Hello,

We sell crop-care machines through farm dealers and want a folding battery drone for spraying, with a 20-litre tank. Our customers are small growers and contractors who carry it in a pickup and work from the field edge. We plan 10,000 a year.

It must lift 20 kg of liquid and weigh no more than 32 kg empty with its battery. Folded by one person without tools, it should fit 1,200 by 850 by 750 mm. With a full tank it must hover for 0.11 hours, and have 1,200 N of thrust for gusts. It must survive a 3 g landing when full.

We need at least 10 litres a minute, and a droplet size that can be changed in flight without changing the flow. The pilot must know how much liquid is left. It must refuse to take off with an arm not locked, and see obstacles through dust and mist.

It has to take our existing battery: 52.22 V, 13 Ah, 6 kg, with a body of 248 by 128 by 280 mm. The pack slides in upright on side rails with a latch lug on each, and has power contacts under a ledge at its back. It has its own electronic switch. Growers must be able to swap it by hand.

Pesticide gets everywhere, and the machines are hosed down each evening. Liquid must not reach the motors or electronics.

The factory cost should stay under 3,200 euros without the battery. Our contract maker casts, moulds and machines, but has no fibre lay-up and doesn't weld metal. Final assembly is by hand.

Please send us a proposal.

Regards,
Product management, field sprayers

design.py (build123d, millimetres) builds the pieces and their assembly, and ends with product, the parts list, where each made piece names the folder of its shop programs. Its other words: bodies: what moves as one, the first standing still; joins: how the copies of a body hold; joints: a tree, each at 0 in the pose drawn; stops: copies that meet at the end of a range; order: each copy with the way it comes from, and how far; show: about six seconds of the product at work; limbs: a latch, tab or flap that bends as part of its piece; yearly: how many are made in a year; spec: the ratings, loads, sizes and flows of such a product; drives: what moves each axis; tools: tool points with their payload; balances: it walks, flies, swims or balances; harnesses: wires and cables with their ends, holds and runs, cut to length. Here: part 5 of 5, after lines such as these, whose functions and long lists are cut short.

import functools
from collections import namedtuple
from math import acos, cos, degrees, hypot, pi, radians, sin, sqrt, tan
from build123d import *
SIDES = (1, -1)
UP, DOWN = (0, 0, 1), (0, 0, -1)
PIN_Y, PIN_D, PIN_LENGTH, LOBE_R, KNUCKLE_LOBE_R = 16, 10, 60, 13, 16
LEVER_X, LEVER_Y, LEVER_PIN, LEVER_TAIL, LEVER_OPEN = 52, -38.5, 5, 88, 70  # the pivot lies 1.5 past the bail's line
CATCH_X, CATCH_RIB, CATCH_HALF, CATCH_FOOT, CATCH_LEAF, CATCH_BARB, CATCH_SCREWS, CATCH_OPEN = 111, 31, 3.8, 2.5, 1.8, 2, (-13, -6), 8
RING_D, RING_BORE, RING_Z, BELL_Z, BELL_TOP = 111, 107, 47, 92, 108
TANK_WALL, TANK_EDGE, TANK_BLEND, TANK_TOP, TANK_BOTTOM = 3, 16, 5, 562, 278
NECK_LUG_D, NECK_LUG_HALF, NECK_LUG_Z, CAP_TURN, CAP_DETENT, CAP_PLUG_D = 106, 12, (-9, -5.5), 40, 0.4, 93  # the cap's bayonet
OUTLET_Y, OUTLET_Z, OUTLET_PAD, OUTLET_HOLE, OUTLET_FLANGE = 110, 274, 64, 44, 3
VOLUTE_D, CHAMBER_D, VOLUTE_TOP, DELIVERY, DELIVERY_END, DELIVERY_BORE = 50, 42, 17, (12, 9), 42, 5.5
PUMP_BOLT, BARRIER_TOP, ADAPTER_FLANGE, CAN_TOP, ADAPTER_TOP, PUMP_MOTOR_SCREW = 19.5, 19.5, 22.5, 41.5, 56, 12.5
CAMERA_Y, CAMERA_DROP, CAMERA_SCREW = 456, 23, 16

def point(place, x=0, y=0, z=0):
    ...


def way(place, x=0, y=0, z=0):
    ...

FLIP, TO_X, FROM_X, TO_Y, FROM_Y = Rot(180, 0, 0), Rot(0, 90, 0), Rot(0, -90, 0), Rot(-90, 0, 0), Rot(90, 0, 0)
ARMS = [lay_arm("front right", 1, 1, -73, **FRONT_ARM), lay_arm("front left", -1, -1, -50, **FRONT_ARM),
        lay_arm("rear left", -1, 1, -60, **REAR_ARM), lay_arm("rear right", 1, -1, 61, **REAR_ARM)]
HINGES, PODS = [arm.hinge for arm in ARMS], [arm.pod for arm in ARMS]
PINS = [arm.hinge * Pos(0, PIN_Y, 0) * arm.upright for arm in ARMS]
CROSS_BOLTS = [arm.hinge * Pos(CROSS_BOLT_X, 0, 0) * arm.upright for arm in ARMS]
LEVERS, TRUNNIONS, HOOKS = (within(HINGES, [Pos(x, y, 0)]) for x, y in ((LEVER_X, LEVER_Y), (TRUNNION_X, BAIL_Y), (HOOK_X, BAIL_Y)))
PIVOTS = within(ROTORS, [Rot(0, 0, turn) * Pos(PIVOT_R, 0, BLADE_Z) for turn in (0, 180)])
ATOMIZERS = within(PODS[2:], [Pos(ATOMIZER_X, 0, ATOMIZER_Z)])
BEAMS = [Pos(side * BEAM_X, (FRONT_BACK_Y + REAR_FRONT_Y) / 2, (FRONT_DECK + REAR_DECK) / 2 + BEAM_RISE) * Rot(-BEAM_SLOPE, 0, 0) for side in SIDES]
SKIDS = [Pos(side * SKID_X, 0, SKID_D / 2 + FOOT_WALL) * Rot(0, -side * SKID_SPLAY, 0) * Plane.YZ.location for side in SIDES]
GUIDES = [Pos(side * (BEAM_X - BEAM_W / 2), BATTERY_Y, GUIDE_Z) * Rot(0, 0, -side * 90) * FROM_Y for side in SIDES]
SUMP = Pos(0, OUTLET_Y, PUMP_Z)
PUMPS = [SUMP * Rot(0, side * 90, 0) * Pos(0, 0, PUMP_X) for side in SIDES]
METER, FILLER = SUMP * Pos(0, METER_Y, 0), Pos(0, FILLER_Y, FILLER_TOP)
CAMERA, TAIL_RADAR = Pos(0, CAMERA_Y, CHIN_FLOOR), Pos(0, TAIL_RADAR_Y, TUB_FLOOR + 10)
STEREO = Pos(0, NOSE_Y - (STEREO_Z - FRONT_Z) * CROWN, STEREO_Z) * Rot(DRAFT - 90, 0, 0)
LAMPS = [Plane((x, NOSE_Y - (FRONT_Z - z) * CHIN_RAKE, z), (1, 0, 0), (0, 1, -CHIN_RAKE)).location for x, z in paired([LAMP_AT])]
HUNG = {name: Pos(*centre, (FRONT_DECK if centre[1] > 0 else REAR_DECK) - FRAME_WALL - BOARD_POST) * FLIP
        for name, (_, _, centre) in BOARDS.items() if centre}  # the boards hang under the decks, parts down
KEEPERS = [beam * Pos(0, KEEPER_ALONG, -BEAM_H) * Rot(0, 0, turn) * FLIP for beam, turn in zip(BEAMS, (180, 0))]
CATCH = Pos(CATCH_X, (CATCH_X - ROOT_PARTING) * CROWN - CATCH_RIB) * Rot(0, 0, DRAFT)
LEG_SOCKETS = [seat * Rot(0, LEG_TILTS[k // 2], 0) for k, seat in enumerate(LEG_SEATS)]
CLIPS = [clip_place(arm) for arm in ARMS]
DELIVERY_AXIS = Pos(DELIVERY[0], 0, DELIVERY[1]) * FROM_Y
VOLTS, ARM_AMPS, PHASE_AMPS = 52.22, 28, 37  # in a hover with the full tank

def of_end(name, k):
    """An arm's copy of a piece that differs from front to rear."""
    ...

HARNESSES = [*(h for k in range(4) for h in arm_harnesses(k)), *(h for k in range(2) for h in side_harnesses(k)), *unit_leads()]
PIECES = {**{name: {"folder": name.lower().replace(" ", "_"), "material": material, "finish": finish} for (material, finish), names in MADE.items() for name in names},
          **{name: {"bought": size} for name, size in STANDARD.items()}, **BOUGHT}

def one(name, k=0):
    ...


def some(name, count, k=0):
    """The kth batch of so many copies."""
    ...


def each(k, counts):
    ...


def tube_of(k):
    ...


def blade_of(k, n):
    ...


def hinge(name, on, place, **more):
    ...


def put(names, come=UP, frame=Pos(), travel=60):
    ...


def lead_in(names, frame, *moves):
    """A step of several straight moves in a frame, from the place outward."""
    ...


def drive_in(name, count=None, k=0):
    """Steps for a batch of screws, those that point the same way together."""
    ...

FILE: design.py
def group(name, first, *steps):
    return {"group": name, "steps": [{"put": [first] if isinstance(first, str) else first}, *steps]}


BLADE_SPLAY = (23, -3)  # folded blades point along their arm, and so far away from the body: front, rear
TUCKED_HUB, TUCKED_BLADES = 36, (6, 13)  # once all arms are folded, the front blades are pushed in to this splay: hub, outer and inner blade
BLADE_SWING, BAIL_UNHOOKED, BAIL_OPEN = 129, 57, 60  # a blade swings until it meets a hub screw


def stowed(k):
    """Blades folded along the arm, and its lock undone."""
    arm = ARMS[k]
    return {f"{arm.name} rotor": 90 - arm.phase - arm.spin * BLADE_SPLAY[k // 2], f"{arm.name} blade 1": 90, f"{arm.name} blade 2": -90,
            f"{arm.name} catch": CATCH_OPEN, f"{arm.name} bail": BAIL_OPEN, f"{arm.name} lever": LEVER_OPEN}


BODIES, JOINTS, LIMBS, JOINS, STOPS, DRIVES = {"airframe": []}, [], [], [], [], []
for k, arm in enumerate(ARMS):
    boom, rotor, lever, bail, catch = (f"{arm.name} {part}" for part in ("arm", "rotor", "lever", "bail", "catch"))
    BODIES[boom] = [tube_of(k), *each(k, {
        "Arm root": 1, "Hinge pin": 1, "Hinge washer": 1, "Hinge nut": 1, "Cross sleeve": 1, "Cross bolt": 1, "Motor grommet": 1,
        "Cross nut": 1, "Lever pin": 1, "Motor mount": 2, "Motor screw": 4, "Motor base": 1,
        "Stator": 1, "Bearing outer ring": 2, "Left pod cover": 1, "Right pod cover": 1, "Pod screw": 3, "Controller case": 1, "Thermal pad": 1,
        "Controller board": 1, "Controller screw": 4, "Lamp lens": 1, "Controller grommet": 1, "Controller tray": 1, "Controller strap": 2, "Strap screw": 4, "Hanger screw": 2,
        "Lever catch": 1, "Catch screw": 2, "Bearing spring": 1}), of_end("collar seal", k)]
    BODIES[boom] += [one("Radio aerial", k)] if k < 2 else each(k - 2, {
        "Left stalk half": 1, "Right stalk half": 1, "Stalk screw": 2, "Feed head": 1, "Head screw": 2, "Atomizer motor": 1, "Atomizer motor screw": 2, "Drip valve": 1,
        "Valve O-ring": 1, "Feed ball": 1})
    BODIES[rotor] = each(k, {"Motor bell": 1, "Rotor ring": 1, "Rotor magnets": 1, "Motor shaft": 1, "Bearing inner ring": 2, "Shaft washer": 1, "Shaft screw": 1,
                             "Hub plate": 1, "Hub screw": 4, "Friction washer": 4, "Clamp plate": 1, "Blade bolt": 2, "Blade spring": 2, "Blade nut": 2,
                             "Blade washer": 2, "Bearing spacer": 1})
    BODIES[lever] = [one("Lock lever", k)]
    BODIES[bail] = each(k, {"Lock trunnion": 1, "Hook bar": 1, "Lock rod": 2, "Adjusting nut": 2, "Stop nut": 2, "Lock washer": 2, "Lock spring": 2})
    front_first = {**stowed(3 - k), f"{ARMS[3 - k].name} arm": ARMS[3 - k].fold} if k > 1 else {}
    JOINTS += [hinge(boom, "airframe", arm.hinge * Pos(0, PIN_Y), range=[0, arm.fold], after={**stowed(k), **front_first},
                     holds_by=[one("Hook bar", k), one("Hinge knuckle", k)]),
               hinge(rotor, boom, arm.pod),
               hinge(lever, boom, LEVERS[k] * FLIP, range=[0, LEVER_OPEN], after={catch: CATCH_OPEN, bail: BAIL_UNHOOKED},
                     holds_by=[one("Lever catch", k), one("Lock lever", k)]),
               hinge(bail, lever, TRUNNIONS[k], slack=True)]
    LIMBS.append({"name": catch, "of": one("Lever catch", k), "box": [[-CATCH_BARB - 1, -30, -5], [CATCH_LEAF + 1, -CATCH_FOOT - 1, 5]],
                  "at": point(arm.hinge * CATCH, CATCH_LEAF / 2, -CATCH_FOOT - 1), "axis": way(arm.hinge, z=1), "range": [0, CATCH_OPEN]})
    for n in range(2):
        BODIES[f"{arm.name} blade {n + 1}"] = [blade_of(k, n)]
        JOINTS.append(hinge(f"{arm.name} blade {n + 1}", rotor, PIVOTS[2 * k + n], range=[-BLADE_SWING, BLADE_SWING],
                            holds_by=[one("Friction washer", 4 * k + 2 * n), blade_of(k, n)]))
    STOPS += [{"joint": boom, "at": 0, "between": [one("Arm root", k), one("Hinge knuckle", k)]},
              {"joint": boom, "at": arm.fold, "between": [tube_of(k), one("Clip liner", k)]},
              {"joint": lever, "at": 0, "between": [one("Lock lever", k), tube_of(k)]},
              {"joint": lever, "at": LEVER_OPEN, "between": [one("Lock lever", k), one("Arm root", k)]}]
    JOINS += [[tube_of(k), one("Arm root", k), "glue"],
              *([one(a, k), one(b, k), how] for a, b, how in [
                  ("Lever pin", "Arm root", "press"), ("Stator", "Motor base", "glue"), ("Motor grommet", "Motor base", "glue"),
                  ("Clip liner", "Arm clip", "glue"), ("Rotor ring", "Motor bell", "press"),  # the ring is pressed on wet with retaining compound
                  ("Rotor magnets", "Rotor ring", "glue"), ("Motor shaft", "Motor bell", "press"), ("Lamp lens", "Controller case", "glue"),
                  ("Thermal pad", "Controller case", "glue"), ("Controller grommet", "Controller case", "glue"), ("Controller tray", "Controller case", "glue")]),
              [one("Shaft screw", k), one("Motor shaft", k), "glue"], [one("Lock sensor", k), one("Hinge knuckle", k), "glue"],  # thread locker
              *([copy, one("Hook bar", k), "glue"] for copy in some("Lock rod", 2, k)),  # thread locker
              [one("Bearing outer ring", 2 * k), one("Motor base", k), "press"],
              [of_end("hinge gland", k), one("Hinge knuckle", k), "glue"], [of_end("collar seal", k), one("Controller tray", k), "glue"],
              *([copy, one("Motor shaft", k), "press"] for copy in some("Bearing inner ring", 2, k))]
    DRIVES.append({"joint": rotor, "by": [one("Stator", k), one("Rotor magnets", k)], "rated": 12, "peak": 21.2, "speed": 2500 * 6})
for k, (atomizer, pump) in enumerate((("left atomizer", "right pump"), ("right atomizer", "left pump"))):
    BODIES[atomizer] = each(k, {"Atomizer motor shaft": 1, "Inner disc": 1, "Outer disc": 1, "Disc spring": 1, "Wing nut": 1})
    BODIES[pump] = each(k, {"Pump motor shaft": 1, "Magnet cup": 1, "Cup screw": 1, "Drive magnet": 1, "Impeller magnet": 1, "Impeller": 1, "Impeller cap": 1})
    JOINTS += [hinge(atomizer, f"{ARMS[k + 2].name} arm", ATOMIZERS[k]), hinge(pump, "airframe", PUMPS[k] * Pos(0, 0, ADAPTER_TOP))]
    JOINS += [[one(a, k), one(b, k), how] for a, b, how in [
        ("Pump barrier", "Pump spindle", "overmould"), ("Impeller", "Impeller magnet", "overmould"), ("Impeller cap", "Impeller", "weld"), ("Drive magnet", "Magnet cup", "glue"),
        ("Feed ball", "Feed head", "press"), ("Impeller magnet", "Drive magnet", "magnet")]]  # coupled across the can, and turning as one body
    JOINS += [["Battery-1", one("Battery guide", k), "snap"], *([foot, ("Right skid-1", "Left skid-1")[k], "glue"] for foot in some("Foot", 2, k))]
    DRIVES += [{"joint": atomizer, "by": [one("Atomizer motor", k), one("Atomizer motor shaft", k)], "rated": 0.1, "peak": 0.15, "speed": 14000 * 6},
               {"joint": pump, "by": [one("Pump motor", k), one("Pump motor shaft", k)], "rated": 0.09, "peak": 0.2, "speed": 9600 * 6}]
BODIES["camera tilt"] = ["Camera head-1"]
JOINTS.append(hinge("camera tilt", "airframe", CAMERA * Pos(0, 0, -CAMERA_DROP) * TO_X, range=[-90, 15]))
DRIVES.append({"joint": "camera tilt", "by": ["Camera yoke-1", "Camera head-1"], "rated": 0.05, "peak": 0.1, "speed": 120})
JOINS += [*([one("Hinge bush", n), one("Hinge knuckle", n // 2), "press"] for n in range(8)), *([pin, "Sump-1", "press"] for pin in some("Port pin", 4) + some("Outlet pin", 2)),
          *(["Tank-1", cell, "rests"] for cell in some("Load cell", 3)), ["Cap vent-1", "Tank cap-1", "snap"], ["Tank cap-1", "Tank-1", "snap"], ["Chin grommet-1", "Front frame-1", "glue"],
          *([one("Hose clamp", n), one("Pump hose", n // 2), "crimp"] for n in range(4)), ["Tank outlet-1", "Tank-1", "weld"],
          *([one(name, n), ("Front frame-1", "Rear frame-1")[n // 2], how] for name, how in (("Deck grommet", "snap"), ("Beam gasket", "glue")) for n in range(4)),
          ["Chin gasket-1", "Front frame-1", "glue"], ["Bay gasket-1", "Rear frame-1", "glue"], ["Socket gasket-1", "Rear frame-1", "glue"],
          *([grommet, "Bay cover-1", "snap"] for grommet in some("Hose grommet", 2))]


def skid_steps(k):
    name = ("Right skid", "Left skid")[k]
    steps = [put(some("Foot", 2, k), (0, -1, 0), SKIDS[k])]
    for n, socket in ((k, "Front leg socket"), (k + 2, "Rear leg socket")):
        steps += [put(one(socket, k), DOWN, LEG_SOCKETS[n]), put(some("Leg sleeve", 2, n), (1, 0, 0), LEG_SOCKETS[n], 35),
                  *drive_in("Leg bolt", 2, n), put(some("Leg nut", 2, n), (-1, 0, 0), LEG_SOCKETS[n], 15)]
    return [group(name.lower(), one(name), *steps), put("@" + name.lower(), DOWN), *drive_in("Leg screw", 2, k), *drive_in("Leg screw", 2, k + 2)]


def motor_steps(k):
    pod, name = PODS[k], ARMS[k].name
    bearings = [put([one("Bearing outer ring", 2 * k + n), one("Bearing inner ring", 2 * k + n)], come, pod) for n, come in enumerate((DOWN, UP))]
    return [group(f"{name} bell", one("Rotor ring", k), put(one("Rotor magnets", k), DOWN, pod), put(one("Motor bell", k), UP, pod), put(one("Motor shaft", k), UP, pod, 80)),
            group(f"{name} motor", one("Motor base", k), bearings[0], put([one("Bearing spacer", k), one("Bearing spring", k)], UP, pod), bearings[1],
                  put(one("Motor grommet", k), UP, pod), put(one("Stator", k), UP, pod), put(f"@{name} bell", UP, pod),
                  put(one("Shaft washer", k), DOWN, pod), *drive_in("Shaft screw", 1, k))]


def stalk_steps(k):
    pod = PODS[k + 2]
    return [group(f"atomizer {k + 1}", one("Feed head", k), put([one("Atomizer motor", k), one("Atomizer motor shaft", k)], UP, pod),
                  *drive_in("Atomizer motor screw", 2, k), put(one("Valve O-ring", k), UP, pod), put(one("Drip valve", k), UP, pod), put(one("Feed ball", k), (1, 0, 0), pod)),
            group(f"stalk {k + 1}", one("Right stalk half", k), put(one("Left stalk half", k), (0, 1, 0), pod), *drive_in("Stalk screw", 2, k),
                  put(f"@atomizer {k + 1}", DOWN, pod), *drive_in("Head screw", 2, k),
                  *(put(one(name, k), DOWN, pod) for name in ("Inner disc", "Outer disc", "Disc spring", "Wing nut")))]


def arm_steps(k):
    pod, at, name = PODS[k], HINGES[k], ARMS[k].name
    return [*motor_steps(k), *(stalk_steps(k - 2) if k > 1 else []),
            group(f"{name} controller", one("Controller case", k), put(one("Lamp lens", k), DOWN, pod), put(one("Thermal pad", k), UP, pod),
                  put(one("Controller board", k), UP, pod), *drive_in("Controller screw", 4, k), put(one("Controller grommet", k), UP, pod),
                  put(one("Controller tray", k), UP, pod), put(of_end("collar seal", k), UP, pod)),
            group(f"{name} link", one("Hook bar", k), put(some("Lock rod", 2, k), (1, 0, 0), at), put(some("Stop nut", 2, k), (1, 0, 0), at)),
            group(f"{name} boom", one("Arm root", k), put(tube_of(k), (1, 0, 0), at, 90), put(one("Cross sleeve", k), UP, CROSS_BOLTS[k]),
                  *drive_in("Cross bolt", 1, k), put(one("Cross nut", k), DOWN, CROSS_BOLTS[k]),
                  put(one("Lever catch", k), (0, -1, 0), at), *drive_in("Catch screw", 2, k),
                  lead_in(one("Lock lever", k), at, (-CATCH_BARB, 0, 0), (0, -40, 0)), put([one("Lever pin", k), one("Lock trunnion", k)], UP, at),
                  put(one("Motor mount", 2 * k), UP, pod), put(f"@{name} motor", UP, pod), put(one("Motor mount", 2 * k + 1), DOWN, pod), *drive_in("Motor screw", 4, k),
                  put(f"@{name} controller", DOWN, pod), put(some("Controller strap", 2, k), UP, pod), *drive_in("Strap screw", 4, k),
                  put(f"@stalk {k - 1}" if k > 1 else one("Radio aerial", k), DOWN, pod), *drive_in("Hanger screw", 2, k)),
            put(f"@{name} boom", (1, 0, 0), at), put(one("Hinge pin", k), UP, PINS[k], 80), *(put(one(piece, k), DOWN, PINS[k], 16) for piece in ("Hinge washer", "Hinge nut")),
            lead_in(of_end("hinge gland", k), at, (12, 0, 0), (0, 45, 0)), lead_in(f"@{name} link", at, (-22.5, 0, 0), (0, -25, 0), (150, 0, 0)),
            *(lead_in(some(piece, 2, k), at, (travel, 0, 0), (0, -25, 0), (100, 0, 0)) for piece, travel in (("Lock washer", 15), ("Lock spring", 13.5), ("Adjusting nut", 7)))]


def pump_steps(k):
    at, name = PUMPS[k], f"pump {k + 1}"
    return [group(f"{name} drive", one("Pump adapter", k), put([one("Pump motor", k), one("Pump motor shaft", k)], UP, at), *drive_in("Pump motor screw", 2, k),
                  put(one("Magnet cup", k), DOWN, at), put(one("Cup screw", k), (1, 0, 0), at), put(one("Drive magnet", k), DOWN, at)),
            group(f"{name} impeller", one("Impeller magnet", k), put(one("Impeller", k), DOWN, at), put(one("Impeller cap", k), UP, at)),
            group(name, one("Pump spindle", k), put(one("Pump barrier", k), UP, at), put(one("Thrust washer", 2 * k + 1), DOWN, at), put(f"@{name} impeller", DOWN, at),
                  put(one("Pump O-ring", k), DOWN, at), put(one("Thrust washer", 2 * k), DOWN, at), put(one("Pump volute", k), DOWN, at), put(f"@{name} drive", UP, at),
                  *drive_in("Pump screw", 4, k), put(one("Inlet O-ring", k), DOWN, at),
                  put(one("Pump hose", k), UP, at * DELIVERY_AXIS), put(some("Hose clamp", 2, k), UP, at * DELIVERY_AXIS))]


def cover_steps(k):
    return [put(one("Right pod cover", k), (0, -1, 0), PODS[k], 90), put(one("Left pod cover", k), (0, 1, 0), PODS[k], 90), *drive_in("Pod screw", 3, k)]


def rotor_steps(k):
    washers = some("Friction washer", 4, k)
    stack = (washers[::2], [blade_of(k, 0), blade_of(k, 1)], washers[1::2], one("Clamp plate", k), some("Blade spring", 2, k), some("Blade bolt", 2, k))
    head = f"{ARMS[k].name} head"
    return [group(head, one("Hub plate", k), *(put(names, UP, PODS[k]) for names in stack),
                  *(put(some(name, 2, k), DOWN, PODS[k]) for name in ("Blade washer", "Blade nut"))),
            put(f"@{head}", UP, PODS[k]), *drive_in("Hub screw", 4, k)]


def for_all(steps, count):
    return [step for k in range(count) for step in steps(k)]


ORDER = [
    {"put": ["Front frame-1"]}, put(some("Beam gasket", 2), (0, -1, 0), BEAMS[0], 100), lead_in(["Right beam-1", "Left beam-1"], BEAMS[0], (0, -20, 0), (0, 0, 60)),
    group("tail frame", "Rear frame-1", put(some("Beam gasket", 2, 1), (0, 1, 0), travel=100), put("Socket gasket-1"), put("Bay gasket-1", DOWN)),
    put("@tail frame", (0, -1, 0), BEAMS[0], 120), *drive_in("Beam screw"), put(some("Deck grommet", 4)), put("Chin gasket-1", DOWN),
    *for_all(skid_steps, 2),
    *for_all(lambda k: [group(f"knuckle {k + 1}", one("Hinge knuckle", k), put(one("Hinge bush", 2 * k), UP, PINS[k]), put(one("Hinge bush", 2 * k + 1), DOWN, PINS[k]),
                              put(one("Lock sensor", k), (0, 1, 0), HINGES[k])),
                        lead_in(f"@knuckle {k + 1}", ARMS[k].pad, (4, 0, 0), (0, 0, 150)), *drive_in("Knuckle screw", 4, k),
                        put(one("Arm clip", k), (1, 0, 0), CLIPS[k]), *drive_in("Clip screw", 2, k), put(one("Clip liner", k), UP, CLIPS[k], 25)], 4),
    *for_all(lambda k: [put(one("Battery guide", k), UP, GUIDES[k])], 2), *drive_in("Guide screw"),
    put(some("Load cell", 3)), *drive_in("Cell screw"), put("Battery socket-1"), *drive_in("Socket screw"),
    put("Stereo cameras-1", UP, STEREO), *drive_in("Stereo screw"), put("Nose shell-1", travel=120), *drive_in("Nose screw"), put("Main radar-1"), *drive_in("Radar screw"),
    put(some("Board damper", 4), DOWN, travel=100), put([*(one(name) for name in HUNG), "Radio module-1"], DOWN, travel=100), *drive_in("Board screw"),
    *(put(some(name, 2), DOWN, travel=100) for name in ("Post washer", "Post spring")), *drive_in("Post screw"), *drive_in("Radio screw"),
    group("lid", "Tail lid-1", put(some("Positioning antenna", 2)), put(some("Antenna nut", 2), DOWN)), put("@lid"), *drive_in("Lid screw"),
    group("tub", "Tail tub-1", put("Tail radar-1", travel=100), *drive_in("Tail radar screw")), put("@tub", (0, -1, 0), travel=130), *drive_in("Tub screw"),
    *for_all(arm_steps, 4),
    group("bay", "Bay cover-1", put(some("Hose grommet", 2))), put("@bay", DOWN), *drive_in("Bay screw"), put("Chin grommet-1", DOWN),
    group("tank", "Tank-1", put("Tank outlet-1", DOWN), put("Outlet O-ring-1", DOWN)), put("@tank", travel=260),
    *(put(one("Tank keeper", k), (-1, 0, 0), KEEPERS[k]) for k in range(2)), *drive_in("Keeper screw"), *for_all(pump_steps, 2),
    group("pump set", "Sump-1", put("@pump 1", UP, PUMPS[0]), put("@pump 2", UP, PUMPS[1]), put(some("Port pin", 4), DOWN),
          put("Flow meter-1", (0, -1, 0)), *drive_in("Meter screw"), *(put(one(name), DOWN) for name in ("Strainer", "Drain seal", "Drain plug"))),
    put("@pump set", DOWN), put(some("Outlet pin", 2), (1, 0, 0), travel=160),
    group("cap", "Tank cap-1", put("Cap vent-1"), put("Cap gasket-1", DOWN)), {**put("@cap"), "turn": {"at": point(FILLER), "axis": UP, "angle": CAP_TURN}},
    group("chin", "Chin cover-1", put(["Camera yoke-1", "Camera head-1"], DOWN), *drive_in("Camera screw"),
          put(some("Spot lamp", 2), UP, LAMPS[0]), put(some("Lamp nut", 2), DOWN, LAMPS[0], 15)),
    put("@chin", DOWN), *drive_in("Chin screw"),
    put("Cross brace-1", (0, -1, 0)), put(some("Brace sleeve", 2), (0, 1, 0), travel=45), *drive_in("Brace bolt"), put(some("Brace nut", 2), (0, -1, 0)),
    *for_all(cover_steps, 4), *for_all(rotor_steps, 4), put("Battery-1", travel=320),
]


def running(turns):
    return {**{f"{arm.name} rotor": arm.spin * 360 * turns for arm in ARMS},
            **{f"{side} {part}": -1080 * turns for side in ("left", "right") for part in ("atomizer", "pump")}}


def folding(*parts):
    return {joint: angle for k in range(4) for joint, angle in stowed(k).items() if joint.endswith(parts)}


def tucked(arm):
    rotor = f"{arm.name} rotor"
    return {rotor: running(6)[rotor] + 90 - arm.phase - arm.spin * TUCKED_HUB,
            **{f"{arm.name} blade {n + 1}": SIDES[n] * 90 + arm.spin * (TUCKED_HUB - splay) for n, splay in enumerate(TUCKED_BLADES[::arm.spin])}}


SHOW = [{"move": {**running(3), "camera tilt": -70}, "seconds": 2, "steady": True},
        {"move": {**running(6), **{joint: running(6)[joint] + angle for joint, angle in folding("rotor").items()}, "camera tilt": 0}, "seconds": 2, "steady": True},
        {"move": folding("catch"), "seconds": 0.2},
        {"move": {f"{arm.name} {part}": angle for arm in ARMS for part, angle in (("lever", 48), ("bail", 36.5))}, "seconds": 0.3},
        {"move": folding("blade 1", "blade 2", "lever", "bail"), "seconds": 0.8},
        *({"move": {f"{arm.name} arm": arm.fold for arm in pair}, "seconds": 1.2} for pair in (ARMS[:2], ARMS[2:])),
        {"move": {**tucked(ARMS[0]), **tucked(ARMS[1])}, "seconds": 0.5}]

product = {
    "name": "Agricultural spraying drone",
    "yearly": 10000,
    "pieces": PIECES,
    "bodies": BODIES,
    "joins": JOINS,
    "joints": JOINTS,
    "limbs": LIMBS,
    "stops": STOPS,
    "drives": DRIVES,
    "harnesses": HARNESSES,
    "tools": [{"on": "Tank-1", "at": [0, OUTLET_Y, (TANK_TOP + TANK_BOTTOM) / 2], "payload_kg": 20}],
    "balances": True,
    "order": ORDER,
    "show": SHOW,
    "spec": {"grams": 32000, "volts": VOLTS, "watts": 5800, "run_hours": 0.11,
             "loads": [{"on": one("Hub plate", k), "newtons": 300, "way": way(PODS[k], z=1), "at": point(PODS[k], z=BELL_TOP)} for k in (0, 3)],  # full thrust
             "flows": [{"of": "water", "bar": 1, "in": point(SUMP), "out": point(pump * DELIVERY_AXIS, z=DELIVERY_END - 2), "bore": 3} for pump in PUMPS]},
}
